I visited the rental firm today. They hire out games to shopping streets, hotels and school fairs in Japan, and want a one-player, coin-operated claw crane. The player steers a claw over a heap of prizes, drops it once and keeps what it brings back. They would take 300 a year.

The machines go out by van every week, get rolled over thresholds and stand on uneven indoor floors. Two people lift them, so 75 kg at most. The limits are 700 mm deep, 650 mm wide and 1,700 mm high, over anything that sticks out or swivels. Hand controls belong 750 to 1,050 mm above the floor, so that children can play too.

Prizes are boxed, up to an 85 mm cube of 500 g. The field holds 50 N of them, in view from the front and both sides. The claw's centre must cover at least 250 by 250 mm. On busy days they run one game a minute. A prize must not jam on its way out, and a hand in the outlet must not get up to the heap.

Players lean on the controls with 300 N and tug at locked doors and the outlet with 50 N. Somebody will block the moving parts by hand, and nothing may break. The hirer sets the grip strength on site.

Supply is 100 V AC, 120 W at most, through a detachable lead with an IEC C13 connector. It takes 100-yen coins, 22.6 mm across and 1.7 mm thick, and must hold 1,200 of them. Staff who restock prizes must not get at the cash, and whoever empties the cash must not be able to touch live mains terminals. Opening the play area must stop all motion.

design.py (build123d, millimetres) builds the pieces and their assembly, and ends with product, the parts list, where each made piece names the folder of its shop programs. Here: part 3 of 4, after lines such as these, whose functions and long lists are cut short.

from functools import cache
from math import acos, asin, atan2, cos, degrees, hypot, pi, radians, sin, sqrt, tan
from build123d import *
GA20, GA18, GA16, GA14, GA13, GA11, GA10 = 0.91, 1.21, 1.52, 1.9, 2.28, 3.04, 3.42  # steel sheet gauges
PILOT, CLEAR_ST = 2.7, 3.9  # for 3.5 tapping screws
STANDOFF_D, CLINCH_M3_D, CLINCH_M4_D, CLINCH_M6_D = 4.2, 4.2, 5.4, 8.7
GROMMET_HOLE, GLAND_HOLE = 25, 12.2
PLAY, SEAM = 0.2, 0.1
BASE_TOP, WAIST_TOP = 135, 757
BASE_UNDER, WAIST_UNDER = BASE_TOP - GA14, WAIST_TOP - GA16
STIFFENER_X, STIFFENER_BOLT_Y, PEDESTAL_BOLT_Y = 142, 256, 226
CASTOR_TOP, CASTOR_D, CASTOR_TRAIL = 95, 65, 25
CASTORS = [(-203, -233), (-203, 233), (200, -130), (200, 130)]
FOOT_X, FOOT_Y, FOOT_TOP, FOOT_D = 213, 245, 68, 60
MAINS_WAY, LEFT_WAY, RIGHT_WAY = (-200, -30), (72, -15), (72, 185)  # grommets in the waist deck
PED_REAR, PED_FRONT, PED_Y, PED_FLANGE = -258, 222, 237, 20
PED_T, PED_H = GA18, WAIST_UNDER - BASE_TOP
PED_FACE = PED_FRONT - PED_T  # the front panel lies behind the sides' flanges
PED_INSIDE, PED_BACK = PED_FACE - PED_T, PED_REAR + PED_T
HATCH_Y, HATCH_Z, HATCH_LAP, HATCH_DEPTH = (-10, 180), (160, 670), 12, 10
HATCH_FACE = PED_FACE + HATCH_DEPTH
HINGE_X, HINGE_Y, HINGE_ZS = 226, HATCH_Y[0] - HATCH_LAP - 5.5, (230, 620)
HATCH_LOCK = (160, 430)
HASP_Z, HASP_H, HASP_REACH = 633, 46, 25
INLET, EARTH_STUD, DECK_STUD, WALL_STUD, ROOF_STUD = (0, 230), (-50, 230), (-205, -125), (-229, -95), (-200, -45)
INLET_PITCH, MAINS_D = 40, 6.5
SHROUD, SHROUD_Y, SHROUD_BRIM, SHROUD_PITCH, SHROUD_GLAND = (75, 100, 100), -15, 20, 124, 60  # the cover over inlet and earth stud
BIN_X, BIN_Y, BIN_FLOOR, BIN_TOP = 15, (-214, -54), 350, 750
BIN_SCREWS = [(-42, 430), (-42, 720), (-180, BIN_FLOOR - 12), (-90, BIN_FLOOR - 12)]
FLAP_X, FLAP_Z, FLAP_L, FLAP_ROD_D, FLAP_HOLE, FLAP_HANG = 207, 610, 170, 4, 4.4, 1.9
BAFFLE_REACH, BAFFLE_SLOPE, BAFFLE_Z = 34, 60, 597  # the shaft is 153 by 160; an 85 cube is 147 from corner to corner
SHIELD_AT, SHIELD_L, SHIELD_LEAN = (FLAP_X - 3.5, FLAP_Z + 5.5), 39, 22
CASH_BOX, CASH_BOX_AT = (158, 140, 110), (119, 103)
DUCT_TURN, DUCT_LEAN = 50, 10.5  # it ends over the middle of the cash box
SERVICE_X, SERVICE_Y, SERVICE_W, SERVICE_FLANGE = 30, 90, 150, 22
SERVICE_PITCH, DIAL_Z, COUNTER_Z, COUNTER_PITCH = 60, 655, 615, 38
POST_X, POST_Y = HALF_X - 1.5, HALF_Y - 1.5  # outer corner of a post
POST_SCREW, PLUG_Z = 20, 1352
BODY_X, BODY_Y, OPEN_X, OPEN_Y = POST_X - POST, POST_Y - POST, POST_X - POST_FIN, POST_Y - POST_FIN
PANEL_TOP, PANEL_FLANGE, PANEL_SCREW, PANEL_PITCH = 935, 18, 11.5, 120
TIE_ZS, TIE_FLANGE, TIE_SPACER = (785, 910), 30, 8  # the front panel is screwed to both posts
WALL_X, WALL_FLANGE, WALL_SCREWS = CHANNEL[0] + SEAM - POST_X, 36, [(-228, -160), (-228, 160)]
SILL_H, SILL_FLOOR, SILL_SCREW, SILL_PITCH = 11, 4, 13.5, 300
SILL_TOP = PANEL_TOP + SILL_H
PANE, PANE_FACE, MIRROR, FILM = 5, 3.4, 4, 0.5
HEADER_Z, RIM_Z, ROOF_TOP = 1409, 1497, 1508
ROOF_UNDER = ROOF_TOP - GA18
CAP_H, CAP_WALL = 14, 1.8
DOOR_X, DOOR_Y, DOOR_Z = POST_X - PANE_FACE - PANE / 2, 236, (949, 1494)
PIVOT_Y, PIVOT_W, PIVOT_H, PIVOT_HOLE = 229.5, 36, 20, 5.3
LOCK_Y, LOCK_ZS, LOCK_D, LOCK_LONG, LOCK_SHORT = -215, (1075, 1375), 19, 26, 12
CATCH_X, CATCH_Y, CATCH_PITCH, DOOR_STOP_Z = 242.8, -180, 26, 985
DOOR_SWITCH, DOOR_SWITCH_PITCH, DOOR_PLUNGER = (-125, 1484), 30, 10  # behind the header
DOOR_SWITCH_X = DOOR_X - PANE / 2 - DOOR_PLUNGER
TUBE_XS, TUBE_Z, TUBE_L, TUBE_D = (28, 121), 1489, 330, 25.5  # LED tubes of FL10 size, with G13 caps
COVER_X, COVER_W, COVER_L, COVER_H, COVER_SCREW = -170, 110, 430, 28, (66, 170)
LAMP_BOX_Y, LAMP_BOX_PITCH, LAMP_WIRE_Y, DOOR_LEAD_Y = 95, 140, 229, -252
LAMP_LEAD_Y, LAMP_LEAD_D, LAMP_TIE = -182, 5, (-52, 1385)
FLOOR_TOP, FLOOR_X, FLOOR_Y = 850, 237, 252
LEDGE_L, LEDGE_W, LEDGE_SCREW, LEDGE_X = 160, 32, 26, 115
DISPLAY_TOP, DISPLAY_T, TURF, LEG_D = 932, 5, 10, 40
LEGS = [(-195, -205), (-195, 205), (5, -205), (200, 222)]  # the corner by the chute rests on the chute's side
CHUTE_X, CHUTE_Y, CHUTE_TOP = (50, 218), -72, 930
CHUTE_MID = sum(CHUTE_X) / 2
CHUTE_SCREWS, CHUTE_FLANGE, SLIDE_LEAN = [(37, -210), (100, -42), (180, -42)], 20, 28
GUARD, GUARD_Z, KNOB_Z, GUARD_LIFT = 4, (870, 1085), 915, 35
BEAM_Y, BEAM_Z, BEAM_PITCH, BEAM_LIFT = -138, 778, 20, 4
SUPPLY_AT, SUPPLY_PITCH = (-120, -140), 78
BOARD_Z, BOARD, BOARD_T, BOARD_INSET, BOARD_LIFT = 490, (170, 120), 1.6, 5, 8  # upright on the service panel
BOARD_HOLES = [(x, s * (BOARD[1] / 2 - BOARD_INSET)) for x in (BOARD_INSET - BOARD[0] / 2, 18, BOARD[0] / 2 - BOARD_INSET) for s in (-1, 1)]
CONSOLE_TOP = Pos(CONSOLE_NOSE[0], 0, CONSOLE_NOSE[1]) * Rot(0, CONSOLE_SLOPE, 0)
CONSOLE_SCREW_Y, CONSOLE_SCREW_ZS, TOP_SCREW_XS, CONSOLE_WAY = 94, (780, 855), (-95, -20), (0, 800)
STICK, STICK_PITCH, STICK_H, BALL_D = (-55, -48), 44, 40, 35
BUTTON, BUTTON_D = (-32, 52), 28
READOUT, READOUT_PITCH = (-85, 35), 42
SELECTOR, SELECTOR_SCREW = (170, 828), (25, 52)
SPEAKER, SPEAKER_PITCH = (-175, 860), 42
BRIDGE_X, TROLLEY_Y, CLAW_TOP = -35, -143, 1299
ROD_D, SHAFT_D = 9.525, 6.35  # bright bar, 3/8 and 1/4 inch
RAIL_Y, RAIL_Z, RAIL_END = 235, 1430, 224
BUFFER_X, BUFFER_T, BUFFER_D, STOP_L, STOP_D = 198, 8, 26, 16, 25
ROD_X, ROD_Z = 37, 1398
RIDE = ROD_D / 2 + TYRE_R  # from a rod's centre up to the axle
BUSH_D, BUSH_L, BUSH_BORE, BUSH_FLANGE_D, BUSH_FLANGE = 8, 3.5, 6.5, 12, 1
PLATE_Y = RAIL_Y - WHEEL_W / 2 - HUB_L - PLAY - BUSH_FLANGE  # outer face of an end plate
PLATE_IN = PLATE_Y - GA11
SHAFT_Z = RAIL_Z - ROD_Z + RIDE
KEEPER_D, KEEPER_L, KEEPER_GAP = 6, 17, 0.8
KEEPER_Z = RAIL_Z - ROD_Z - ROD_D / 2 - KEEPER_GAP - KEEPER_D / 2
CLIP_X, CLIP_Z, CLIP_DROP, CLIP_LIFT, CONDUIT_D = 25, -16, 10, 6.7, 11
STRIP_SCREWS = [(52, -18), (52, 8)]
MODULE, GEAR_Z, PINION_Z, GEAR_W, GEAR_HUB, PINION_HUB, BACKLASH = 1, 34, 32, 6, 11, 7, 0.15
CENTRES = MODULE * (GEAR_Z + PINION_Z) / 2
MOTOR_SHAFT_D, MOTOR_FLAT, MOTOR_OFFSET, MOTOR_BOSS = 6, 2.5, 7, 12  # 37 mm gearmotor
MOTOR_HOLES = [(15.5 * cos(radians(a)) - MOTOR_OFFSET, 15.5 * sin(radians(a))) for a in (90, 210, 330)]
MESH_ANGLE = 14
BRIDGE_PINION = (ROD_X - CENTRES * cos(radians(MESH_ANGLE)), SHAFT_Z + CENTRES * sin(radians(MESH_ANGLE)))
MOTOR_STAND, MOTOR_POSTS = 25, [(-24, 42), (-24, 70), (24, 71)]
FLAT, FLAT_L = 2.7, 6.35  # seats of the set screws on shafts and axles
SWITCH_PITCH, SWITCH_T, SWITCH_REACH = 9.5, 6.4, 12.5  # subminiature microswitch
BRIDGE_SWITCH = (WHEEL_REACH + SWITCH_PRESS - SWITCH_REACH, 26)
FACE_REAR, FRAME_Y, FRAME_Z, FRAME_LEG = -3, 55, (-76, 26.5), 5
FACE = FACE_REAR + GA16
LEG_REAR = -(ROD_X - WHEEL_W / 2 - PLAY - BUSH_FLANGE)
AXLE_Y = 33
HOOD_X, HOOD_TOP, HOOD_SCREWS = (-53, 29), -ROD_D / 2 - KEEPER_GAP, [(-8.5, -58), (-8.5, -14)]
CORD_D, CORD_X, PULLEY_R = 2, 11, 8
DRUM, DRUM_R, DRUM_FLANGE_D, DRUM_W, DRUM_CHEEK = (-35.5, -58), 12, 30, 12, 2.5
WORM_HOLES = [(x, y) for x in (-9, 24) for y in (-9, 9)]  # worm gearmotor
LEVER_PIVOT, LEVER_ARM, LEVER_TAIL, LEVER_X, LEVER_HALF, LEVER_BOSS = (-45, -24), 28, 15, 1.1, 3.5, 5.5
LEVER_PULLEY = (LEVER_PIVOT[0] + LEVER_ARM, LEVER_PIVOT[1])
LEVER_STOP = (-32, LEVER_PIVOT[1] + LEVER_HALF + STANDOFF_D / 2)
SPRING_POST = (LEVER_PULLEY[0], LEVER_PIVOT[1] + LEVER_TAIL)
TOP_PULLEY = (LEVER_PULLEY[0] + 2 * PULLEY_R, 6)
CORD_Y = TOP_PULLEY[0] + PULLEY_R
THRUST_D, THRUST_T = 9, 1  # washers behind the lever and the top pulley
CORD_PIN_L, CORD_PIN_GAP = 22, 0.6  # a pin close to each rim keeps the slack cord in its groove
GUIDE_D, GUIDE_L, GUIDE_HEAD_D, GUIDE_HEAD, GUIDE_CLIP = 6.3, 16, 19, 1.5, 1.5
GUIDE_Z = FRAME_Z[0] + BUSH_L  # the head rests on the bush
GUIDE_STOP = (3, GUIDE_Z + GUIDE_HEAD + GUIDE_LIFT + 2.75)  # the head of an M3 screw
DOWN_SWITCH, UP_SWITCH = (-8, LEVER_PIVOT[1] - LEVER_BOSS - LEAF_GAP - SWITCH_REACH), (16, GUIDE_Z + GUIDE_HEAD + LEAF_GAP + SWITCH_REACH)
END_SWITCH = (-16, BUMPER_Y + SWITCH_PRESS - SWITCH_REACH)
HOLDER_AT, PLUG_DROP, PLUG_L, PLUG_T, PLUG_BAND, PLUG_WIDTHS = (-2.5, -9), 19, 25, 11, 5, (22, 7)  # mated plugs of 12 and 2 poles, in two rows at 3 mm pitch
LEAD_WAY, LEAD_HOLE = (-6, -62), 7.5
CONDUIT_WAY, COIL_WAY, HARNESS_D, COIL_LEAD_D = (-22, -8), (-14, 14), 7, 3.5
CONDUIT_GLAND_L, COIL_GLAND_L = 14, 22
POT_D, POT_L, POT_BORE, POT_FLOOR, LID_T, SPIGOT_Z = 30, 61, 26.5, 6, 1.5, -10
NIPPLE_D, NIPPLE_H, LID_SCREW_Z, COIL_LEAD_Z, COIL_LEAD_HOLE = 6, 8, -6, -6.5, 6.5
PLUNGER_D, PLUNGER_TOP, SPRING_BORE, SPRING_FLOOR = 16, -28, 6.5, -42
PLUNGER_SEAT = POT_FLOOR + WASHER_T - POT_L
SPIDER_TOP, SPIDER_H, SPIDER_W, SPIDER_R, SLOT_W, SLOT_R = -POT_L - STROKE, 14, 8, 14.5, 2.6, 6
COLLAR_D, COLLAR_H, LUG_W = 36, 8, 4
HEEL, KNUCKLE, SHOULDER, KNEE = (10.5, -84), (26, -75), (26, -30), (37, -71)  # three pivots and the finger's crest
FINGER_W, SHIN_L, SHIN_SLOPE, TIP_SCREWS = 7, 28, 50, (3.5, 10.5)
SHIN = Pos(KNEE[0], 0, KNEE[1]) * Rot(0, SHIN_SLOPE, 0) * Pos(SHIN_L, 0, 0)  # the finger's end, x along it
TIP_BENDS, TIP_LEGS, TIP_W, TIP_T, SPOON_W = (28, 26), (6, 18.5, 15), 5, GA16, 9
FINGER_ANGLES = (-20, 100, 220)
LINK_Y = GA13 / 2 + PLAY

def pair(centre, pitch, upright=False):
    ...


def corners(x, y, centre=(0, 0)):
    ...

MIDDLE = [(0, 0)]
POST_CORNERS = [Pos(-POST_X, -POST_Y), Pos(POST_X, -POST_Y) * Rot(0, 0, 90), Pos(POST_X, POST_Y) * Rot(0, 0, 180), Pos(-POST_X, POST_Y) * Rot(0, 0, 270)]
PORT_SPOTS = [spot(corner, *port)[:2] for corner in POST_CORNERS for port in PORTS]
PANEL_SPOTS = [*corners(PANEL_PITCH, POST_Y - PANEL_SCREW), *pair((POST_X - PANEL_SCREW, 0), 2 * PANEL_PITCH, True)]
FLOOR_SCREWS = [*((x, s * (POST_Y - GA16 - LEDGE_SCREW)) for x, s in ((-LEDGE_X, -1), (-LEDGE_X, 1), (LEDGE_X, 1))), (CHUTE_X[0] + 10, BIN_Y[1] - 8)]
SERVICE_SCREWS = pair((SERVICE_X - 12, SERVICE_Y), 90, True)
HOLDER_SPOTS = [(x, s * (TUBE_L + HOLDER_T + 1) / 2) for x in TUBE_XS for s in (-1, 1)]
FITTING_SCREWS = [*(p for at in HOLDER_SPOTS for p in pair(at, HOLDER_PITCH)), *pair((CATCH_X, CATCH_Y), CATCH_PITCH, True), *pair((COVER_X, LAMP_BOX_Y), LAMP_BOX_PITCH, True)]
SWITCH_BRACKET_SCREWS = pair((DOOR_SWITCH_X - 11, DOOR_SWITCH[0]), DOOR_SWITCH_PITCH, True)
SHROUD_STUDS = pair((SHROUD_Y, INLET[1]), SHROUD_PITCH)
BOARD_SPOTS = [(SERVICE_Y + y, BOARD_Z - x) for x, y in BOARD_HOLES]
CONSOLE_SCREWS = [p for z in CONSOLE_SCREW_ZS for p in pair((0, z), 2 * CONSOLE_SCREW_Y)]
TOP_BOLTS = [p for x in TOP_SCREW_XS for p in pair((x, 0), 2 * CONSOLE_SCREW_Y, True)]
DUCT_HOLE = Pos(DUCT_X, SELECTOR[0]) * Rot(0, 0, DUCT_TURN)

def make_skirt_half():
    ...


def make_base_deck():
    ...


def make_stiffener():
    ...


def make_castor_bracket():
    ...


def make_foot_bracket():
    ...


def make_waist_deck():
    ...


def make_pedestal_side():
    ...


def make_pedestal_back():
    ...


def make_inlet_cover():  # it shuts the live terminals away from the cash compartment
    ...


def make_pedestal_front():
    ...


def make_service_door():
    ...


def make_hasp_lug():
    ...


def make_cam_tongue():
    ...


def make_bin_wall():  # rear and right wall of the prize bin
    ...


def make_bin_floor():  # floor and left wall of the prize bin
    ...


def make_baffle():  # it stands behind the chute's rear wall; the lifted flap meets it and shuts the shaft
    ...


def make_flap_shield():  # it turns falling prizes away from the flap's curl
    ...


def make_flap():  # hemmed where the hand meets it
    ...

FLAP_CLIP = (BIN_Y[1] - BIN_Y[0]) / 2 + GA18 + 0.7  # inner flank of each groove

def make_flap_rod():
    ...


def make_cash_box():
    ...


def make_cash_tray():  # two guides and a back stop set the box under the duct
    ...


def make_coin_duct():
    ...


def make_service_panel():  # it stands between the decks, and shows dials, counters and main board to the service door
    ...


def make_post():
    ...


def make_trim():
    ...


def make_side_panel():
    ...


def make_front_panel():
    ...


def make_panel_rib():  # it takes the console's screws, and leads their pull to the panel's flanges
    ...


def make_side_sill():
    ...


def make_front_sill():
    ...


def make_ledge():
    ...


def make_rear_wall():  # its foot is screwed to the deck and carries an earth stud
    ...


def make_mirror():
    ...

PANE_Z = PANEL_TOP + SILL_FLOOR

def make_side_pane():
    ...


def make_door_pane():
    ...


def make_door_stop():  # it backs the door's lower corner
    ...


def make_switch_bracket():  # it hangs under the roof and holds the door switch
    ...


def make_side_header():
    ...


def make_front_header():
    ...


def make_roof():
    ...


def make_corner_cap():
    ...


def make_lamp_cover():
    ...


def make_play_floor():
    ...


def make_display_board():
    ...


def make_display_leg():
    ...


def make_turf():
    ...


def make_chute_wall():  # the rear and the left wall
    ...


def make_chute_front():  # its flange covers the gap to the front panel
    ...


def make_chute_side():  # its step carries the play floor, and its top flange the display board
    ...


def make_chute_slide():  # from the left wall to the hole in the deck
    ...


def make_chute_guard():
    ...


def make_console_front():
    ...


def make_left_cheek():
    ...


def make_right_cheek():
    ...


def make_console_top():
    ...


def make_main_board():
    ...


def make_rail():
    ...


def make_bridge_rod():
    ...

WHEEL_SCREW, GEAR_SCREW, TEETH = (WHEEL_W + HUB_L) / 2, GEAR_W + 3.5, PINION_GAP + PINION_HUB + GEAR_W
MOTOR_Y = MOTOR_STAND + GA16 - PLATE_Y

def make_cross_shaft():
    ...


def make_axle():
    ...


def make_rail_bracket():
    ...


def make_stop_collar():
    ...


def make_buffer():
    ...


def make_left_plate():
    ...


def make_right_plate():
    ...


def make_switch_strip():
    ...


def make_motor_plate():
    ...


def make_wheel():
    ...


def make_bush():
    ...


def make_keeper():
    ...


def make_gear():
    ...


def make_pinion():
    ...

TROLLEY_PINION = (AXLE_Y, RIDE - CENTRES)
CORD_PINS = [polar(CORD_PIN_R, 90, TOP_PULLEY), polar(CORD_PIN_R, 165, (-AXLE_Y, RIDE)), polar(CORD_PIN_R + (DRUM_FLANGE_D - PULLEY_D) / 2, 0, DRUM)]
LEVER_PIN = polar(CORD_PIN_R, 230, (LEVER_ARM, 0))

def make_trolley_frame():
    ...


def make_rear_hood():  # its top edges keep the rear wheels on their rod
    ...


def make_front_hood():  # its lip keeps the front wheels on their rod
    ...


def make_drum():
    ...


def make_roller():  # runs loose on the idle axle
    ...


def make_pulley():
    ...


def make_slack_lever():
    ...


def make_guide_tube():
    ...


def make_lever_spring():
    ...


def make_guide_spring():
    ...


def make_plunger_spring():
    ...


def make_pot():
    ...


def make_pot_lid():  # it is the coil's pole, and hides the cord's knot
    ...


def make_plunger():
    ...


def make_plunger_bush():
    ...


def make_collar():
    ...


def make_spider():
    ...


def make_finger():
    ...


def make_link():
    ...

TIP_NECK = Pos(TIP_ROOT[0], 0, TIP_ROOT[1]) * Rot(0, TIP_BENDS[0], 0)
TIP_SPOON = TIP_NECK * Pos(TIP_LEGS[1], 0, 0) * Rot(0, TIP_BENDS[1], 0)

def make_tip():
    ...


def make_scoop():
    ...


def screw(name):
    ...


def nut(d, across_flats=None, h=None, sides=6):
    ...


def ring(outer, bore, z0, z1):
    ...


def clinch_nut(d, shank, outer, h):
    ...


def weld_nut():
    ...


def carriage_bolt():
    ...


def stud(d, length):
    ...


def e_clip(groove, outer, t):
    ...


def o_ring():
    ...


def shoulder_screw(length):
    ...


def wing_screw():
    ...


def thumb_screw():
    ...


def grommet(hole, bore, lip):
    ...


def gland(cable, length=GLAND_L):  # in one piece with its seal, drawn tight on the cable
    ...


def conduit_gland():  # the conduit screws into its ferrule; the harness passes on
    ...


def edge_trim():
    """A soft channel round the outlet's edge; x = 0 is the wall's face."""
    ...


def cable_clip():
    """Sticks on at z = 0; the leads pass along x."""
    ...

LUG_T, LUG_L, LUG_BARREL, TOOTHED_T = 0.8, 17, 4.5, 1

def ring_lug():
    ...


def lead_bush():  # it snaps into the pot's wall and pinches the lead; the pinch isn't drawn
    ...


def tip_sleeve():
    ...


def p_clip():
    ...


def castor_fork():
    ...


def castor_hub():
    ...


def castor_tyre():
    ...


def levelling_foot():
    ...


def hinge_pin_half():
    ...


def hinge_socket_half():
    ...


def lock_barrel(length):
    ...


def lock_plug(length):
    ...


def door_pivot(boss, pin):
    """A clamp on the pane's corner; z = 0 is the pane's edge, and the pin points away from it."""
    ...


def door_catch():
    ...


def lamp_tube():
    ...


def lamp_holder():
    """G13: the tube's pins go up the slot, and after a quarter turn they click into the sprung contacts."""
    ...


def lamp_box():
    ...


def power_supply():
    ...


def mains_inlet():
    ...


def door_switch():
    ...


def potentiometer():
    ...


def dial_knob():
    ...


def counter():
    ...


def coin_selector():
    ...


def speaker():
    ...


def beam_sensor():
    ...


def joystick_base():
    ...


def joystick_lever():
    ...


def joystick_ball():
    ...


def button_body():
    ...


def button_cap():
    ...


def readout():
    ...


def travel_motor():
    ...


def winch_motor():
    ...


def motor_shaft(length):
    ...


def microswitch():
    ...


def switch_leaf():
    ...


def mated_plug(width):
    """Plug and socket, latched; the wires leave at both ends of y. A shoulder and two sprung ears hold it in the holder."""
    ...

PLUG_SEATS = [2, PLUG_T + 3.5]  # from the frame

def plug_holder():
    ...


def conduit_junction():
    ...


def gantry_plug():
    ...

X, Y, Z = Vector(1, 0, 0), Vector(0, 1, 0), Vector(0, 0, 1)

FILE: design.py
COPIES, PIECES = {}, {}  # each copy's place and body; each standard part's name


def aim(point, z, x=None):
    return Plane(origin=point, z_dir=z, x_dir=x).location


def seats(axis, spots, level, way, frame=Location()):
    """Places on a face across that axis, each pointing the given way along it."""
    point = {"x": lambda a, b: (level, a, b), "y": lambda a, b: (a, level, b), "z": lambda a, b: (a, b, level)}[axis]
    return [frame * aim(point(*s), {"x": X, "y": Y, "z": Z}[axis] * way) for s in spots]


def put(name, piece, places, body="frame"):
    """Copies of a piece, on one body or on one each."""
    places = places if isinstance(places, list) else [places]
    for k, place in enumerate(places):
        COPIES[f"{name}-{k + 1}"] = (place, body if isinstance(body, str) else body[k])
    return [place * piece for place in places]


def fit(name, standard, places, body="frame", piece=None):
    PIECES[name] = {"bought": standard}
    return put(name, piece or screw(standard), places, body)


def every(*names):
    return [copy for name in names for copy in COPIES if copy.rpartition("-")[0] == name]


def place_of(copy):
    return COPIES[copy][0]


if __name__ == "__main__":
    ST = "TAPPING 3.5x9.5"
    TURN = Rot(0, 0, 180)
    WAIST, ROOF = Pos(0, 0, WAIST_TOP), Pos(0, 0, ROOF_TOP)
    LEFT, RIGHT, FRONT = Pos(0, -POST_Y), Pos(0, POST_Y) * TURN, Pos(POST_X, 0) * Rot(0, 0, 90)
    BRIDGE, TROLLEY = Pos(BRIDGE_X, 0, ROD_Z), Pos(BRIDGE_X, TROLLEY_Y, ROD_Z)
    CLAW = TROLLEY * Pos(CORD_X, CORD_Y, CLAW_TOP - ROD_Z)
    ARMS = [CLAW * Rot(0, 0, angle) for angle in FINGER_ANGLES]
    FINGERS, LINKS = ([f"{name} {k}" for k in (1, 2, 3)] for name in ("finger", "link"))
    FEET, PED_BOLTS = pair((FOOT_X, 0), 2 * FOOT_Y, True), corners(STIFFENER_X, PEDESTAL_BOLT_Y)
    CASTOR_WHEELS = [aim((x - CASTOR_TRAIL, y, CASTOR_D / 2), Y) for x, y in CASTORS]
    HINGES = [Pos(HINGE_X, HINGE_Y, z) for z in HINGE_ZS]  # the upper one is turned over, so that the door can't be lifted off
    EARTHS = [aim((PED_BACK + PED_T, *EARTH_STUD), X, Y), aim((*DECK_STUD, WAIST_TOP), Z, Y), aim((*ROOF_STUD, ROOF_UNDER), -Z, Y), aim((*WALL_STUD, WAIST_TOP + GA18), Z, Y)]
    MIRROR_FACE, DOOR_LEAD = WALL_X + GA18 + MIRROR, (-227, 185)  # the door switch's lead: its y on the mirror, its x under the roof
    CABLE_CLIPS = {"Pedestal back-1": [aim((PED_BACK + PED_T, MAINS_WAY[1], z), X, Z) for z in (420, 660)],
                   "Rear wall-1": [aim((WALL_X + GA18, LAMP_LEAD_Y, FLOOR_TOP + z), X, Z) for z in (-20, 40)],
                   "Mirror-1": [aim((MIRROR_FACE, *at), X, Z) for at in (LAMP_TIE, (0, 1462), (DOOR_LEAD[0], 1465))],
                   "Roof-1": [*(aim((-50, s * LAMP_WIRE_Y, ROOF_UNDER), -Z, X) for s in (-1, 1)), *(aim((x, DOOR_LEAD_Y, ROOF_UNDER), -Z, X) for x in (-150, 0, 150)),
                              aim((DOOR_LEAD[1], -190, ROOF_UNDER), -Z, Y)]}
    INLET_COVER = Pos(PED_BACK + PED_T, SHROUD_Y, INLET[1])
    GLANDS = [INLET_COVER * Pos(SHROUD_GLAND, INLET[0] - SHROUD_Y, SHROUD[2] / 2), aim((COVER_X - COVER_W / 2 + GA20, 0, ROOF_UNDER - COVER_H / 2), X, Y),
              *seats("z", [CONDUIT_WAY, COIL_WAY], FRAME_Z[0], -1, TROLLEY)]
    TIES = [aim((POST_X - POST_SCREW, s * BODY_Y, z), Y * -s) for s in (-1, 1) for z in TIE_ZS]
    HASP_Y = HATCH_Y[1] + HATCH_LAP
    HATCH_KEY, DOOR_KEYS = aim((HATCH_FACE, *HATCH_LOCK), X, Y), [aim((DOOR_X + PANE / 2, LOCK_Y, z), X, -Y) for z in LOCK_ZS]
    DOOR_LOCKS = ["lower lock", "upper lock"]
    TONGUES = [HATCH_KEY * Pos(0, 0, -LOCK_SHORT - GA11), *(key * Pos(0, 0, -LOCK_LONG - GA11) for key in DOOR_KEYS)]
    FLAP = Pos(FLAP_X, sum(BIN_Y) / 2, FLAP_Z)
    DIALS, COUNTERS = (pair((SERVICE_Y, z), SERVICE_PITCH) for z in (DIAL_Z, COUNTER_Z))
    MAIN_BOARD = aim((SERVICE_X - GA18 + BOARD_LIFT, SERVICE_Y, BOARD_Z), X, -Z)
    LEDGE = Pos(0, GA16, FLOOR_TOP - GA18)
    JOYSTICK, DROP = CONSOLE_TOP * Pos(*STICK), CONSOLE_TOP * Pos(*BUTTON)
    BEAMS = [aim((CHUTE_X[0] - BEAM_LIFT, BEAM_Y, BEAM_Z), -X, -Y), aim((CHUTE_X[1] + BEAM_LIFT, BEAM_Y, BEAM_Z), X, Y)]
    RAIL_ENDS = [(i, j) for i in (-1, 1) for j in (-1, 1)]
    STOPS = [aim((i * (BUFFER_X + BUFFER_T), j * RAIL_Y, RAIL_Z), X * i, -Z) for i, j in RAIL_ENDS]
    SHAFTS, AXLES = ["bridge idler"] * 2 + ["bridge shaft"] * 2, ["trolley idler", "trolley axle"] * 2
    MOTORS = [BRIDGE * aim((BRIDGE_PINION[0], MOTOR_Y, BRIDGE_PINION[1]), -Y, X), TROLLEY * aim((FACE_REAR, *TROLLEY_PINION), X, Z)]
    OUTPUTS, ROTORS = [MOTORS[0] * Rot(0, 0, -MESH_ANGLE), MOTORS[1]], ["bridge motor", "trolley motor"]
    PINIONS = [output * aim((0, 0, TEETH), -Z, X) for output in OUTPUTS]
    GEARS = [pinion * Pos(CENTRES, 0) * Rot(0, 0, 180 / GEAR_Z) for pinion in PINIONS]
    SHAFT_FLAT, AXLE_FLAT = ({-1: Z, 1: Plane(gear).x_dir} for gear in GEARS)  # the way the flats face, on the idle and the driven one
    WHEELS = [*(BRIDGE * aim((i * ROD_X, j * RAIL_Y, SHAFT_Z), Y * -j, SHAFT_FLAT[i]) for i, j in RAIL_ENDS), *(TROLLEY * aim((i * ROD_X, j * AXLE_Y, RIDE), X * i, AXLE_FLAT[j]) for i, j in RAIL_ENDS)]
    WINCH = TROLLEY * aim((FACE_REAR, *DRUM), X, Z)
    DRUM_AT = WINCH * Pos(0, 0, CORD_X - FACE_REAR)
    GUIDE = TROLLEY * aim((CORD_X, CORD_Y, GUIDE_Z), -Z, X)
    STRIP_Y, SWITCH_X, WEB_TOP = -PLATE_Y - GA14, FACE + SWITCH_T / 2, FRAME_Z[1] + SWITCH_T / 2
    SWITCHES = [*(BRIDGE * aim((s * BRIDGE_SWITCH[0], STRIP_Y - SWITCH_T / 2, BRIDGE_SWITCH[1]), Y * s, Z) for s in (-1, 1)),
                *(TROLLEY * aim((END_SWITCH[0], s * END_SWITCH[1], WEB_TOP), Z, X * s) for s in (-1, 1)),
                TROLLEY * aim((SWITCH_X, *DOWN_SWITCH), -X, -Y), TROLLEY * aim((SWITCH_X, *UP_SWITCH), X, -Y)]
    SWITCH_SEATS = [p for switch, s in zip(SWITCHES, (1, -1, 1, 1, -1, 1)) for p in seats("z", pair((0, 0), SWITCH_PITCH), s * SWITCH_T / 2, s, switch)]
    CLIPS = [*(BRIDGE * aim((s * CLIP_X, -PLATE_Y, CLIP_Z), -Y, X) for s in (-1, 1)), aim((-BODY_X, POST_SCREW - POST_Y, PLUG_Z), X, Z)]
    JUNCTION = BRIDGE * Pos(0, -PLATE_Y - CLIP_LIFT, CLIP_Z - CLIP_DROP)
    PLUG = Pos(CLIP_LIFT - BODY_X, POST_SCREW + CLIP_DROP - POST_Y, PLUG_Z)
    COLLAR = ARMS[0] * Pos(0, 0, SHOULDER[1])

    PLUG_HOLDER = TROLLEY * aim((FACE_REAR, *HOLDER_AT), -X, Y)
    WASHERS = seats("x", [LEVER_PIVOT], FACE_REAR + 3, 1, TROLLEY) + seats("x", [TOP_PULLEY], FACE_REAR + 6, 1, TROLLEY)
    LEVER = TROLLEY * Pos(LEVER_X, *LEVER_PIVOT)
    PIVOT_HEAD = LINK_Y + GA16 + SEAM

    assembly = Compound(children=[
        *put("Base deck", make_base_deck(), Pos(0, 0, BASE_TOP)),  # Base deck
        *put("Skirt half", make_skirt_half(), [Pos(0, 0, z) * turn for z in (BASE_TOP, WAIST_TOP) for turn in (Location(), TURN)]),  # Skirt half
        *put("Castor bracket", make_castor_bracket(), [Pos(*at, CASTOR_TOP) for at in CASTORS]),  # Castor bracket
        *put("Foot bracket", make_foot_bracket(), [Pos(*at, FOOT_TOP) * turn for at, turn in zip(FEET, (Location(), TURN))]),  # Foot bracket
        *put("Weld nut", weld_nut(), seats("z", CASTORS, CASTOR_TOP + GA10, 1) + seats("z", FEET, FOOT_TOP + GA10, 1)),  # Weld nut
        *put("Castor fork", castor_fork(), [Pos(*at) for at in CASTORS]),  # Castor fork
        *put("Castor hub", castor_hub(), CASTOR_WHEELS),  # Castor hub
        *put("Castor tyre", castor_tyre(), CASTOR_WHEELS),  # Castor tyre
        *put("Levelling foot", levelling_foot(), [Pos(*at) for at in FEET]),  # Levelling foot
        *fit("Foot nut", "ISO4032 M12", seats("z", FEET, FOOT_TOP, -1), piece=nut(12)),  # Foot nut
        *put("Stiffener", make_stiffener(), [Pos(s * STIFFENER_X, 0, BASE_UNDER) for s in (-1, 1)]),  # Stiffener
        *fit("Stiffener bolt", "ISO7380 M6x12", seats("z", corners(STIFFENER_X, STIFFENER_BOLT_Y), BASE_TOP, 1)),  # Stiffener bolt
        *fit("Stiffener nut", "ISO4032 M6", seats("z", corners(STIFFENER_X, STIFFENER_BOLT_Y), BASE_UNDER - GA16, -1), piece=nut(6)),  # Stiffener nut

        *put("Pedestal side", make_pedestal_side(), [Pos(0, s * PED_Y, BASE_TOP + PED_H / 2) * Rot(90 + 90 * s, 0, 0) for s in (-1, 1)]),  # Pedestal side
        *put("Pedestal back", make_pedestal_back(), Pos(PED_BACK, 0)),  # Pedestal back
        *put("Pedestal front", make_pedestal_front(), Pos(PED_FACE, 0)),  # Pedestal front
        *fit("Pedestal nut", "CLINCH M6", seats("z", PED_BOLTS, BASE_TOP + PED_T, 1) + seats("z", PED_BOLTS, WAIST_UNDER - PED_T, -1), piece=clinch_nut(6, CLINCH_M6_D, 11, 4)),  # Pedestal nut
        *fit("Base bolt", "ISO7380 M6x12", seats("z", PED_BOLTS, BASE_UNDER - GA16, -1)),  # Base bolt
        *fit("Waist bolt", "ISO7380 M6x10", seats("z", PED_BOLTS, WAIST_TOP, 1)),  # Waist bolt
        *put("Service door", make_service_door(), Pos(HATCH_FACE, 0), "service door"),  # Service door
        *put("Hinge pin half", hinge_pin_half(), [HINGES[0], HINGES[1] * Rot(180, 0, 0)]),  # Hinge pin half
        *put("Hinge socket half", hinge_socket_half(), [HINGES[0], HINGES[1] * Rot(0, 180, 0)], "service door"),  # Hinge socket half
        *put("Hasp lug", make_hasp_lug(), [Pos(PED_FACE, HASP_Y + 5, HASP_Z), Pos(PED_FACE + 0.5, HASP_Y, HASP_Z)], ["frame", "service door"]),  # Hasp lug
        *put("Short lock barrel", lock_barrel(LOCK_SHORT), HATCH_KEY, "service door"),  # Short lock barrel
        *put("Short lock plug", lock_plug(LOCK_SHORT), HATCH_KEY, "service lock"),  # Short lock plug
        *put("Long lock barrel", lock_barrel(LOCK_LONG), DOOR_KEYS, "door"),  # Long lock barrel
        *put("Long lock plug", lock_plug(LOCK_LONG), DOOR_KEYS, DOOR_LOCKS),  # Long lock plug
        *put("Lock nut", nut(LOCK_D, 22, 3), [HATCH_KEY * Pos(0, 0, -PED_T - 3), *(key * Pos(0, 0, -PANE - 3) for key in DOOR_KEYS)], ["service door", "door", "door"]),  # Lock nut
        *put("Cam tongue", make_cam_tongue(), TONGUES, ["service lock", *DOOR_LOCKS]),  # Cam tongue
        *fit("Tongue screw", "ISO7045 M4x8", [tongue * Rot(180, 0, 0) for tongue in TONGUES], ["service lock", *DOOR_LOCKS]),  # Tongue screw
        *put("Mains inlet", mains_inlet(), aim((PED_BACK, *INLET), -X, -Y)),  # Mains inlet
        *fit("Inlet screw", ST, seats("x", pair(INLET, INLET_PITCH), PED_BACK - 2, -1)),  # Inlet screw
        *put("Inlet cover", make_inlet_cover(), INLET_COVER),  # Inlet cover
        *fit("Inlet cover stud", "STUD M4x10", seats("x", SHROUD_STUDS, PED_BACK, 1), piece=stud(4, 10)),  # Inlet cover stud
        *fit("Inlet cover nut", "ISO4032 M4", seats("x", SHROUD_STUDS, PED_BACK + PED_T + GA18, 1), piece=nut(4)),  # Inlet cover nut
        *put("Mains gland", gland(MAINS_D), GLANDS[0]),  # Mains gland
        *put("Gland nut", nut(12, 15, 3), [at * aim((0, 0, -t), -Z) for at, t in zip(GLANDS, (GA18, GA20, GA20, GA20))], ["frame"] * 2 + ["trolley"] * 2),  # Gland nut
        *fit("Earth stud", "STUD M4x10", [at * Pos(0, 0, -t) for at, t in zip(EARTHS, (PED_T, GA16, GA18, GA18))], piece=stud(4, 10)),  # Earth stud
        *put("Earth washer", ring(8, 4.3, 0, TOOTHED_T), EARTHS),  # Earth washer
        *put("Earth lug", ring_lug(), [at * Pos(0, 0, TOOTHED_T) for at in EARTHS]),  # Earth lug
        *fit("Earth nut", "ISO4032 M4", [at * Pos(0, 0, TOOTHED_T + LUG_T) for at in EARTHS], piece=nut(4)),  # Earth nut
        *put("Cable clip", cable_clip(), [at for places in CABLE_CLIPS.values() for at in places]),  # Cable clip
        *put("Edge trim", edge_trim(), Pos(PED_FACE, 0)),  # Edge trim
        *put("Bin wall", make_bin_wall(), Location()),  # Bin wall
        *put("Bin floor", make_bin_floor(), Location()),  # Bin floor
        *put("Baffle", make_baffle(), Pos(BIN_X, 0, BAFFLE_Z)),  # Baffle
        *put("Flap shield", make_flap_shield(), Pos(SHIELD_AT[0], 0, SHIELD_AT[1]) * Rot(0, SHIELD_LEAN, 0)),  # Flap shield
        *put("Flap", make_flap(), FLAP * Rot(0, -FLAP_HANG, 0), "flap"),  # Flap
        *put("Flap rod", make_flap_rod(), FLAP * Rot(90, 0, 0)),  # Flap rod
        *fit("Flap clip", "DIN6799 3.2", [FLAP * aim((0, s * (FLAP_CLIP + 0.05), 0), Y * s, -Z) for s in (-1, 1)], piece=e_clip(3.2, 7, 0.6)),  # Flap clip
        *fit("Bin screw", ST, seats("x", BIN_SCREWS, PED_FACE, 1)),  # Bin screw
        *put("Cash tray", make_cash_tray(), Pos(*CASH_BOX_AT, BASE_TOP)),  # Cash tray
        *put("Cash box", make_cash_box(), Pos(*CASH_BOX_AT, BASE_TOP + GA18)),  # Cash box

        *put("Waist deck", make_waist_deck(), WAIST),  # Waist deck
        *put("Coin duct", make_coin_duct(), DUCT_HOLE * Pos(0, 0, WAIST_TOP - GA16 / 2) * Rot(0, DUCT_LEAN, 0)),  # Coin duct
        *put("Grommet", grommet(GROMMET_HOLE, 19, 2), [*seats("z", [MAINS_WAY, LEFT_WAY, RIGHT_WAY], WAIST_TOP, 1), *seats("x", [CONSOLE_WAY], POST_X - GA16, -1)]),  # Grommet
        *put("Service panel", make_service_panel(), Pos(SERVICE_X, 0)),  # Service panel
        *fit("Service panel screw", ST, seats("z", SERVICE_SCREWS, BASE_UNDER, -1) + seats("z", SERVICE_SCREWS, WAIST_TOP, 1)),  # Service panel screw
        *put("Grip dial", potentiometer(), seats("x", DIALS, SERVICE_X - GA18, 1)),  # Grip dial
        *put("Dial nut", nut(7, 10, 2), seats("x", DIALS, SERVICE_X, 1)),  # Dial nut
        *put("Dial knob", dial_knob(), [aim((SERVICE_X - GA18, *at), X, Y) for at in DIALS]),  # Dial knob
        *put("Counter", counter(), [aim((SERVICE_X, *at), X, Y) for at in COUNTERS]),  # Counter
        *fit("Counter screw", ST, seats("x", [p for at in COUNTERS for p in pair(at, COUNTER_PITCH)], SERVICE_X + 2, 1)),  # Counter screw
        *put("Power supply", power_supply(), Pos(*SUPPLY_AT, WAIST_TOP)),  # Power supply
        *fit("Supply screw", "ISO7045 M3x5", seats("z", pair(SUPPLY_AT, SUPPLY_PITCH), WAIST_UNDER, -1)),  # Supply screw
        *fit("Board standoff", "STANDOFF M3x8", seats("x", BOARD_SPOTS, SERVICE_X - GA18, 1), piece=ring(STANDOFF_D, 3, 0, BOARD_LIFT)),  # Board standoff
        *put("Main board", make_main_board(), MAIN_BOARD),  # Main board
        *fit("Board screw", "ISO7045 M3x6", seats("z", BOARD_HOLES, BOARD_T, 1, MAIN_BOARD)),  # Board screw

        *put("Post", make_post(), [WAIST * corner for corner in POST_CORNERS]),  # Post
        *put("Trim", make_trim(), [WAIST * corner for corner in POST_CORNERS[1:3]]),  # Trim
        *fit("Post screw", "ISO7380 M4x12", seats("z", PORT_SPOTS, WAIST_UNDER, -1)),  # Post screw
        *put("Side panel", make_side_panel(), [WAIST * LEFT, WAIST * RIGHT]),  # Side panel
        *put("Front panel", make_front_panel(), WAIST * FRONT),  # Front panel
        *put("Panel rib", make_panel_rib(), [FRONT * Pos(s * CONSOLE_SCREW_Y, GA16) for s in (-1, 1)]),  # Panel rib
        *put("Panel spacer", ring(8, CLEAR_ST, 0, TIE_SPACER), TIES),  # Panel spacer
        *fit("Tie screw", "TAPPING 3.5x16", [at * Pos(0, 0, TIE_SPACER + GA16) for at in TIES]),  # Tie screw
        *fit("Panel screw", ST, seats("z", PANEL_SPOTS, WAIST_UNDER, -1)),  # Panel screw
        *put("Side sill", make_side_sill(), [Pos(0, 0, PANEL_TOP) * side for side in (LEFT, RIGHT)]),  # Side sill
        *put("Front sill", make_front_sill(), Pos(0, 0, PANEL_TOP) * FRONT),  # Front sill
        *fit("Sill screw", "ISO7045 M3x5", [p for side in (LEFT, RIGHT, FRONT) for p in seats("z", pair((0, SILL_SCREW), SILL_PITCH), PANEL_TOP - GA16, -1, side)]),  # Sill screw
        *put("Ledge", make_ledge(), [LEFT * Pos(-LEDGE_X, 0) * LEDGE, RIGHT * Pos(LEDGE_X, 0) * LEDGE, RIGHT * Pos(-LEDGE_X, 0) * LEDGE]),  # Ledge
        *put("Rear wall", make_rear_wall(), Pos(WALL_X, 0, WAIST_TOP)),  # Rear wall
        *fit("Wall screw", ST, seats("z", WALL_SCREWS, WAIST_TOP + GA18, 1)),  # Wall screw
        *put("Mirror", make_mirror(), Pos(WALL_X + GA18, 0, DISPLAY_TOP)),  # Mirror
        *put("Side pane", make_side_pane(), [side * Pos(0, PANE_FACE, PANE_Z) for side in (LEFT, RIGHT)]),  # Side pane
        *put("Side header", make_side_header(), [side * Pos(0, PANE_FACE, HEADER_Z) for side in (LEFT, RIGHT)]),  # Side header
        *put("Door pane", make_door_pane(), Pos(DOOR_X, 0), "door"),  # Door pane
        *put("Front header", make_front_header(), Pos(DOOR_X + PANE / 2, 0, HEADER_Z), "door"),  # Front header
        *put("Bottom pivot", door_pivot(DOOR_Z[0] - SILL_TOP, 10.5), aim((DOOR_X, PIVOT_Y, DOOR_Z[0]), -Z, -X), "door"),  # Bottom pivot
        *put("Top pivot", door_pivot(ROOF_UNDER - 1 - DOOR_Z[1], 3.5), Pos(DOOR_X, PIVOT_Y, DOOR_Z[1]), "door"),  # Top pivot
        *put("Roof", make_roof(), ROOF),  # Roof
        *put("Corner cap", make_corner_cap(), [ROOF * corner for corner in POST_CORNERS]),  # Corner cap
        *fit("Roof screw", "ISO7380 M4x12", seats("z", PORT_SPOTS, ROOF_TOP + CAP_WALL, 1)),  # Roof screw
        *put("Door catch", door_catch(), Pos(CATCH_X, CATCH_Y, ROOF_UNDER)),  # Door catch
        *put("Door stop", make_door_stop(), Pos(POST_X - POST_SCREW, -BODY_Y, DOOR_STOP_Z)),  # Door stop
        *fit("Door stop screw", ST, aim((POST_X - POST_SCREW, GA16 - BODY_Y, DOOR_STOP_Z), Y)),  # Door stop screw
        *put("Switch bracket", make_switch_bracket(), Pos(DOOR_SWITCH_X, 0)),  # Switch bracket
        *fit("Switch bracket screw", ST, seats("z", SWITCH_BRACKET_SCREWS, ROOF_TOP, 1)),  # Switch bracket screw
        *put("Door switch", door_switch(), aim((DOOR_SWITCH_X, *DOOR_SWITCH), X, Y)),  # Door switch
        *fit("Door switch stud", "STUD M3x8", seats("x", pair(DOOR_SWITCH, DOOR_SWITCH_PITCH), DOOR_SWITCH_X + GA16, -1), piece=stud(3, 8)),  # Door switch stud
        *fit("Door switch nut", "ISO10511 M3", seats("x", pair(DOOR_SWITCH, DOOR_SWITCH_PITCH), DOOR_SWITCH_X - 2, -1), piece=nut(3)),  # Door switch nut
        *put("Lamp tube", lamp_tube(), [Pos(x, 0, TUBE_Z) for x in TUBE_XS]),  # Lamp tube
        *put("Lamp holder", lamp_holder(), [Pos(x, y, TUBE_Z) * (TURN if y > 0 else Location()) for x, y in HOLDER_SPOTS]),  # Lamp holder
        *put("Lamp box", lamp_box(), Pos(COVER_X, LAMP_BOX_Y, ROOF_UNDER)),  # Lamp box
        *fit("Fitting screw", "ISO7045 M3x8", seats("z", FITTING_SCREWS, ROOF_TOP, 1)),  # Fitting screw
        *put("Lamp cover", make_lamp_cover(), Pos(COVER_X, 0, ROOF_UNDER)),  # Lamp cover
        *put("Lamp gland", gland(LAMP_LEAD_D), GLANDS[1]),  # Lamp gland
        *fit("Cover screw", ST, seats("z", corners(*COVER_SCREW, (COVER_X, 0)), ROOF_TOP, 1)),  # Cover screw

        *put("Chute wall", make_chute_wall(), WAIST),  # Chute wall
        *put("Chute front", make_chute_front(), WAIST),  # Chute front
        *put("Chute side", make_chute_side(), WAIST),  # Chute side
        *put("Chute slide", make_chute_slide(), Pos(0, BIN_Y[0], WAIST_TOP + 0.8) * Rot(SLIDE_LEAN, 0, 0)),  # Chute slide
        *fit("Chute screw", ST, seats("z", CHUTE_SCREWS, WAIST_TOP + GA16, 1)),  # Chute screw
        *put("Beam sensor", beam_sensor(), BEAMS),  # Beam sensor
        *fit("Sensor standoff", "STANDOFF M3x4", [p for beam in BEAMS for p in seats("z", pair((0, 0), BEAM_PITCH), -BEAM_LIFT, 1, beam)], piece=ring(STANDOFF_D, 3, 0, BEAM_LIFT)),  # Sensor standoff
        *fit("Sensor screw", "ISO7045 M3x6", [p for beam in BEAMS for p in seats("z", pair((0, 0), BEAM_PITCH), 3, 1, beam)]),  # Sensor screw
        *fit("Guard nut", "CLINCH M4", seats("y", [(CHUTE_MID, KNOB_Z)], CHUTE_Y + GA16, 1), piece=clinch_nut(4, CLINCH_M4_D, 7.9, 2)),  # Guard nut
        *put("Chute guard", make_chute_guard(), Location(), "guard"),  # Chute guard
        *put("Thumb screw", thumb_screw(), seats("y", [(CHUTE_MID, KNOB_Z)], CHUTE_Y - GUARD, -1), "guard screw"),  # Thumb screw
        *put("Play floor", make_play_floor(), Pos(0, 0, FLOOR_TOP)),  # Play floor
        *fit("Floor screw", ST, seats("z", FLOOR_SCREWS, FLOOR_TOP, 1)),  # Floor screw
        *put("Display board", make_display_board(), Pos(0, 0, DISPLAY_TOP)),  # Display board
        *put("Display leg", make_display_leg(), [Pos(*at, FLOOR_TOP) for at in LEGS]),  # Display leg
        *put("Turf", make_turf(), Pos(0, 0, DISPLAY_TOP)),  # Turf

        *put("Console front", make_console_front(), Location()),  # Console front
        *put("Left cheek", make_left_cheek(), Location()),  # Left cheek
        *put("Right cheek", make_right_cheek(), Location()),  # Right cheek
        *put("Console top", make_console_top(), CONSOLE_TOP),  # Console top
        *fit("Console screw", ST, seats("x", CONSOLE_SCREWS, POST_X - 2 * GA16, -1)),  # Console screw
        *put("Carriage bolt", carriage_bolt(), [*(CONSOLE_TOP * Pos(*at) for at in TOP_BOLTS), *(aim((POST_X + 3, *at), X, Y) for at in corners(*SELECTOR_SCREW, SELECTOR))]),  # Carriage bolt
        *fit("Console top nut", "ISO4032 M4", seats("z", TOP_BOLTS, -2 * GA16, -1, CONSOLE_TOP), piece=nut(4)),  # Console top nut
        *put("Joystick base", joystick_base(), JOYSTICK),  # Joystick base
        *put("Joystick lever", joystick_lever(), JOYSTICK, "joystick"),  # Joystick lever
        *put("Dust washer", ring(34, 15, 0, 1), JOYSTICK),  # Dust washer
        *put("Joystick ball", joystick_ball(), JOYSTICK, "joystick"),  # Joystick ball
        *put("Button body", button_body(), DROP),  # Button body
        *put("Button cap", button_cap(), DROP, "button"),  # Button cap
        *put("Button nut", nut(BUTTON_D, 33, 5, 12), DROP * Pos(0, 0, -GA16 - 5)),  # Button nut
        *put("Credit display", readout(), CONSOLE_TOP * Pos(*READOUT)),  # Credit display
        *fit("Control screw", "ISO7045 M3x8", seats("z", corners(STICK_PITCH / 2, STICK_PITCH / 2, STICK) + pair(READOUT, READOUT_PITCH, True), 0, 1, CONSOLE_TOP)),  # Control screw
        *put("Coin selector", coin_selector(), aim((POST_X, *SELECTOR), X, Y)),  # Coin selector
        *fit("Selector nut", "ISO4032 M4", seats("x", corners(*SELECTOR_SCREW, SELECTOR), POST_X - GA16, -1), piece=nut(4)),  # Selector nut
        *put("Speaker", speaker(), aim((POST_X - GA16, *SPEAKER), -X, Y)),  # Speaker
        *fit("Speaker screw", "ISO7045 M3x5", seats("x", corners(SPEAKER_PITCH / 2, SPEAKER_PITCH / 2, SPEAKER), POST_X, 1)),  # Speaker screw

        *put("Rail", make_rail(), seats("x", pair((0, RAIL_Z), 2 * RAIL_Y), 0, 1)),  # Rail
        *put("Buffer", make_buffer(), [stop * Pos(0, 0, -BUFFER_T) for stop in STOPS]),  # Buffer
        *put("Stop collar", make_stop_collar(), STOPS),  # Stop collar
        *put("Wing screw", wing_screw(), [stop * aim((ROD_D / 2 + 10, 0, STOP_L / 2), X, Z) for stop in STOPS]),  # Wing screw
        *put("Rail bracket", make_rail_bracket(), [aim((i * RAIL_END, j * BODY_Y, RAIL_Z), Z * i * j, X * i) for i, j in RAIL_ENDS]),  # Rail bracket
        *fit("Rail screw", "ISO4762 M4x10", [aim((i * (RAIL_END + GA16), j * RAIL_Y, RAIL_Z), X * i) for i, j in RAIL_ENDS]),  # Rail screw
        *fit("Bracket screw", ST, [aim((i * (POST_X - POST_SCREW), j * (BODY_Y - GA16), RAIL_Z), Y * -j) for i, j in RAIL_ENDS]),  # Bracket screw
        *put("Gantry plug", gantry_plug(), PLUG),  # Gantry plug
        *put("Conduit clip", p_clip(), CLIPS, ["bridge", "bridge", "frame"]),  # Conduit clip
        *fit("Clip screw", "ISO7045 M3x5", [clip * Pos(0, 0, 2) for clip in CLIPS[:2]], "bridge"),  # Clip screw
        *fit("Plug screw", ST, CLIPS[2] * Pos(0, 0, 2)),  # Plug screw
        *put("Conduit junction", conduit_junction(), JUNCTION, "bridge"),  # Conduit junction

        *put("Left plate", make_left_plate(), BRIDGE * Pos(0, -PLATE_Y), "bridge"),  # Left plate
        *put("Right plate", make_right_plate(), BRIDGE * Pos(0, PLATE_IN), "bridge"),  # Right plate
        *put("Bridge rod", make_bridge_rod(), seats("y", pair((0, 0), 2 * ROD_X), 0, 1, BRIDGE), "bridge"),  # Bridge rod
        *fit("Bridge rod screw", "ISO7380 M4x10", [p for s in (-1, 1) for p in seats("y", pair((0, 0), 2 * ROD_X), s * PLATE_Y, s, BRIDGE)], "bridge"),  # Bridge rod screw
        *put("Switch strip", make_switch_strip(), [BRIDGE * Pos(0, STRIP_Y + GA14 / 2) * turn for turn in (TURN, Location())], "bridge"),  # Switch strip
        *fit("Strip screw", "ISO7045 M3x5", seats("y", [(s * x, z) for s in (-1, 1) for x, z in STRIP_SCREWS], STRIP_Y, -1, BRIDGE), "bridge"),  # Strip screw
        *put("Keeper", make_keeper(), [BRIDGE * aim((0, s * PLATE_Y, KEEPER_Z), Y * s) for s in (-1, 1)], "bridge"),  # Keeper
        *fit("Keeper screw", "ISO7045 M3x20", [BRIDGE * aim((0, s * (PLATE_Y + KEEPER_L), KEEPER_Z), Y * s) for s in (-1, 1)], "bridge"),  # Keeper screw
        *fit("Motor standoff", "STANDOFF M3x25", seats("y", MOTOR_POSTS, -PLATE_Y, 1, BRIDGE), "bridge", ring(STANDOFF_D, 3, 0, MOTOR_STAND)),  # Motor standoff
        *put("Motor plate", make_motor_plate(), BRIDGE * Pos(0, MOTOR_Y - GA16), "bridge"),  # Motor plate
        *fit("Motor plate screw", "ISO7045 M3x6", seats("y", MOTOR_POSTS, MOTOR_Y, 1, BRIDGE), "bridge"),  # Motor plate screw
        *put("Cross shaft", make_cross_shaft(), [BRIDGE * aim((s * ROD_X, 0, SHAFT_Z), Y, SHAFT_FLAT[s]) for s in (-1, 1)], SHAFTS[1:3]),  # Cross shaft

        *put("Travel motor", travel_motor(), MOTORS, ["bridge", "trolley"]),  # Travel motor
        *put("Travel motor shaft", motor_shaft(21), OUTPUTS, ROTORS),  # Travel motor shaft
        *fit("Motor screw", "ISO7380 M3x6", [p for motor in MOTORS for p in seats("z", MOTOR_HOLES, GA16, 1, motor)] + seats("z", WORM_HOLES, GA16, 1, WINCH), ["bridge"] * 3 + ["trolley"] * 7),  # Motor screw
        *put("Pinion", make_pinion(), PINIONS, ROTORS),  # Pinion
        *put("Gear", make_gear(), GEARS, ["bridge shaft", "trolley axle"]),  # Gear
        *fit("Pinion set screw", "ISO4026 M3x6", [at * aim((MOTOR_FLAT + 6, 0, GEAR_SCREW), X) for at in PINIONS], ROTORS),  # Pinion set screw
        *fit("Gear set screw", "ISO4026 M3x6", [at * aim((FLAT + 6, 0, GEAR_SCREW), X) for at in GEARS], ["bridge shaft", "trolley axle"]),  # Gear set screw
        *put("Wheel", make_wheel(), WHEELS, SHAFTS + AXLES),  # Wheel
        *fit("Tyre", "ORING 14x2.5", WHEELS, SHAFTS + AXLES, o_ring()),  # Tyre
        *fit("Wheel set screw", "ISO4026 M3x6", [at * aim((FLAT + 6, 0, WHEEL_SCREW), X) for at in WHEELS], SHAFTS + AXLES),  # Wheel set screw
        *put("Bush", make_bush(), [*(p for s in (-1, 1) for p in seats("y", pair((0, SHAFT_Z), 2 * ROD_X), s * PLATE_Y, -s, BRIDGE)),
                                   *(p for x, s in ((LEG_REAR, 1), (FACE, -1)) for p in seats("x", pair((0, RIDE), 2 * AXLE_Y), x, s, TROLLEY)),
                                   TROLLEY * Pos(CORD_X, CORD_Y, FRAME_Z[0])], ["bridge"] * 4 + ["trolley"] * 5),  # Bush

        *put("Limit switch", microswitch(), SWITCHES, ["bridge"] * 2 + ["trolley"] * 4),  # Limit switch
        *put("Switch leaf", switch_leaf(), SWITCHES, ["bridge"] * 2 + ["trolley"] * 4),  # Switch leaf
        *fit("Bridge switch screw", "ISO7045 M2x12", SWITCH_SEATS[:4], "bridge"),  # Bridge switch screw
        *fit("Switch screw", "ISO7045 M2x10", SWITCH_SEATS[4:], "trolley"),  # Switch screw
        *fit("Switch nut", "ISO4032 M2", [seat * aim((0, 0, -SWITCH_T - GA16), -Z) for seat in SWITCH_SEATS[4:]], "trolley", nut(2)),  # Switch nut

        *put("Trolley frame", make_trolley_frame(), TROLLEY, "trolley"),  # Trolley frame
        *put("Axle", make_axle(), [TROLLEY * aim((0, s * AXLE_Y, RIDE), X, AXLE_FLAT[s]) for s in (-1, 1)], AXLES[:2]),  # Axle
        *put("Rear hood", make_rear_hood(), TROLLEY, "trolley"),  # Rear hood
        *put("Front hood", make_front_hood(), TROLLEY, "trolley"),  # Front hood
        *fit("Hood nut", "CLINCH M3", [p for s in (-1, 1) for p in seats("y", HOOD_SCREWS, s * (FRAME_Y - GA16), -s, TROLLEY)], "trolley", clinch_nut(3, CLINCH_M3_D, 6.3, 1.5)),  # Hood nut
        *fit("Hood screw", "ISO7045 M3x5", [p for s in (-1, 1) for p in seats("y", HOOD_SCREWS, s * (FRAME_Y + 2 * GA20), s, TROLLEY)], "trolley"),  # Hood screw
        *put("Lead grommet", grommet(LEAD_HOLE, 5.5, 1), [TROLLEY * Pos(END_SWITCH[0], 0, FRAME_Z[1]), TROLLEY * aim((FACE, *LEAD_WAY), X)], "trolley"),  # Lead grommet
        *put("Conduit gland", conduit_gland(), GLANDS[2], "trolley"),  # Conduit gland
        *put("Coil gland", gland(COIL_LEAD_D, COIL_GLAND_L), GLANDS[3], "trolley"),  # Coil gland
        *put("Plug holder", plug_holder(), PLUG_HOLDER, "trolley"),  # Plug holder
        *put("Trolley plug", mated_plug(PLUG_WIDTHS[0]), PLUG_HOLDER * Pos(0, PLUG_DROP, PLUG_SEATS[0]), "trolley"),  # Trolley plug
        *put("Claw plug", mated_plug(PLUG_WIDTHS[1]), PLUG_HOLDER * Pos(0, PLUG_DROP, PLUG_SEATS[1]), "trolley"),  # Claw plug
        *fit("Holder screw", "ISO7045 M3x10", PLUG_HOLDER * Pos(0, 0, PLUG_SEATS[0]), "trolley"),  # Holder screw
        *fit("Holder nut", "ISO10511 M3", seats("x", [HOLDER_AT], FACE, 1, TROLLEY), "trolley", nut(3)),  # Holder nut
        *put("Winch motor", winch_motor(), WINCH, "trolley"),  # Winch motor
        *put("Winch motor shaft", motor_shaft(18.5), WINCH, "drum"),  # Winch motor shaft
        *put("Drum", make_drum(), DRUM_AT, "drum"),  # Drum
        *fit("Drum set screw", "ISO4026 M3x8", DRUM_AT * aim((MOTOR_FLAT + 8, 0, 0), X), "drum"),  # Drum set screw
        *put("Roller", make_roller(), seats("x", [(-AXLE_Y, RIDE)], CORD_X, -1, TROLLEY), "roller"),  # Roller
        *put("Pulley", make_pulley(), seats("x", [LEVER_PULLEY, TOP_PULLEY], CORD_X, -1, TROLLEY), ["lever pulley", "top pulley"]),  # Pulley
        *put("Pulley screw", shoulder_screw(12), [*seats("x", [LEVER_PULLEY], LEVER_X + GA11, 1, TROLLEY), WASHERS[1] * Pos(0, 0, THRUST_T)], ["slack lever", "trolley"]),  # Pulley screw
        *put("Slack lever", make_slack_lever(), LEVER, "slack lever"),  # Slack lever
        *put("Lever screw", shoulder_screw(3.5), WASHERS[0] * Pos(0, 0, THRUST_T), "trolley"),  # Lever screw
        *put("Thrust washer", ring(THRUST_D, 3.2, 0, THRUST_T), WASHERS, "trolley"),  # Thrust washer
        *fit("Cord pin", f"STANDOFF M3x{CORD_PIN_L}", seats("x", CORD_PINS, FACE_REAR, 1, TROLLEY) + seats("x", [LEVER_PIN], 0, 1, LEVER), ["trolley"] * 3 + ["slack lever"], ring(STANDOFF_D, 3, 0, CORD_PIN_L)),  # Cord pin
        *fit("Pivot standoff", "STANDOFF M3x3", seats("x", [LEVER_PIVOT], FACE_REAR, 1, TROLLEY), "trolley", ring(STANDOFF_D, 3, 0, 3)),  # Pivot standoff
        *fit("Face standoff", "STANDOFF M3x6", seats("x", [LEVER_STOP, TOP_PULLEY], FACE_REAR, 1, TROLLEY), "trolley", ring(STANDOFF_D, 3, 0, 6)),  # Face standoff
        *fit("Long standoff", "STANDOFF M3x10", seats("x", [SPRING_POST], FACE_REAR, 1, TROLLEY), "trolley", ring(STANDOFF_D, 3, 0, 10)),  # Long standoff
        *fit("Stop standoff", "STANDOFF M3x4", seats("x", [GUIDE_STOP], FACE_REAR, 1, TROLLEY), "trolley", ring(STANDOFF_D, 3, 0, 4)),  # Stop standoff
        *fit("Stop screw", "ISO4762 M3x4", seats("x", [GUIDE_STOP], FACE_REAR + 4, 1, TROLLEY), "trolley"),  # Stop screw
        *fit("Hook screw", "ISO7045 M3x5", seats("x", [SPRING_POST], FACE_REAR + 10, 1, TROLLEY), "trolley"),  # Hook screw
        *put("Lever spring", make_lever_spring(), TROLLEY * aim((LEVER_X + GA11 / 2, LEVER_PIVOT[0] + 3, SPRING_POST[1]), Y), "trolley"),  # Lever spring
        *put("Guide tube", make_guide_tube(), GUIDE, "guide"),  # Guide tube
        *put("Guide spring", make_guide_spring(), GUIDE * Pos(0, 0, BUSH_L + BUSH_FLANGE), "trolley"),  # Guide spring
        *fit("Guide clip", "DIN6799 5", GUIDE * Pos(0, 0, GUIDE_L - GUIDE_CLIP - 0.7), "guide", e_clip(5, 11, 0.7)),  # Guide clip

        *put("Pot", make_pot(), CLAW, "claw"),  # Pot
        *put("Pot lid", make_pot_lid(), CLAW, "claw"),  # Pot lid
        *fit("Lid screw", "ISO7045 M3x5", [CLAW * aim((0, s * POT_D / 2, LID_SCREW_Z), Y * s) for s in (-1, 1)], "claw"),  # Lid screw
        *put("Claw coil", ring(POT_BORE - 0.3, PLUNGER_D + 0.3, PLUNGER_SEAT, SPIGOT_Z - PLAY), CLAW, "claw"),  # Claw coil
        *put("Coil lead bush", lead_bush(), CLAW * aim((POT_D / 2, 0, COIL_LEAD_Z), X), "claw"),  # Coil lead bush
        *put("Plunger bush", make_plunger_bush(), CLAW * aim((0, 0, POT_FLOOR - POT_L), -Z), "claw"),  # Plunger bush
        *put("Plunger", make_plunger(), CLAW, "plunger"),  # Plunger
        *put("Plunger spring", make_plunger_spring(), CLAW * Pos(0, 0, SPRING_FLOOR), "claw"),  # Plunger spring
        *put("Collar", make_collar(), COLLAR, "claw"),  # Collar
        *fit("Collar set screw", "ISO4026 M3x3", [arm * Rot(0, 0, 60) * aim((POT_D / 2 + 3, 0, SHOULDER[1]), X) for arm in ARMS], "claw"),  # Collar set screw
        *put("Spider", make_spider(), ARMS[0] * Pos(0, 0, SPIDER_TOP), "plunger"),  # Spider
        *fit("Spider screw", "ISO7380 M4x20", seats("z", MIDDLE, SPIDER_TOP - SPIDER_H, -1, CLAW), "plunger"),  # Spider screw
        *put("Finger", make_finger(), ARMS, FINGERS),  # Finger
        *put("Link", make_link(), [arm * Pos(KNUCKLE[0], LINK_Y, KNUCKLE[1]) for arm in ARMS], LINKS),  # Link
        *fit("Heel screw", "ISO7045 M3x12", [seats("y", [HEEL], SPIDER_W / 2, 1, arm)[0] for arm in ARMS], "plunger"),  # Heel screw
        *fit("Heel nut", "ISO10511 M3", [seats("y", [HEEL], -SPIDER_W / 2, -1, arm)[0] for arm in ARMS], "plunger", nut(3)),  # Heel nut
        *fit("Knuckle screw", "ISO7045 M3x8", [seats("y", [KNUCKLE], PIVOT_HEAD, 1, arm)[0] for arm in ARMS], FINGERS),  # Knuckle screw
        *fit("Knuckle nut", "ISO10511 M3", [seats("y", [KNUCKLE], -GA13 / 2, -1, arm)[0] for arm in ARMS], FINGERS, nut(3)),  # Knuckle nut
        *fit("Shoulder screw", "ISO7045 M3x10", [seats("y", [SHOULDER], PIVOT_HEAD, 1, arm)[0] for arm in ARMS], "claw"),  # Shoulder screw
        *fit("Shoulder nut", "ISO10511 M3", [seats("y", [SHOULDER], GA13 / 2 - LUG_W, -1, arm)[0] for arm in ARMS], "claw", nut(3)),  # Shoulder nut
        *put("Tip", make_tip(), [arm * SHIN for arm in ARMS], FINGERS),  # Tip
        *fit("Tip screw", "ISO7045 M2x4", [p for arm in ARMS for p in seats("y", [(-x, 0) for x in TIP_SCREWS], -GA13 / 2 - TIP_T, -1, arm * SHIN)], [f for f in FINGERS for _ in TIP_SCREWS]),  # Tip screw
        *put("Tip sleeve", tip_sleeve(), [arm * SHIN * TIP_SPOON for arm in ARMS], FINGERS),  # Tip sleeve
        *put("Scoop", make_scoop(), ARMS[1] * SHIN * TIP_NECK * Pos(-3, 0, TIP_T), FINGERS[1]),  # Scoop
    ])

    # ------------------------------------------------------------ what each piece is
    WHITE, BLUE, ZINC, CHROME = "#dddbd3 paint", "#1289c6 paint", "zinc steel", "chrome"
    DC01, FREE, POM, AL = "steel DC01", "free-cutting steel 11SMnPb30", "acetal (POM)", "aluminium 6063-T6"
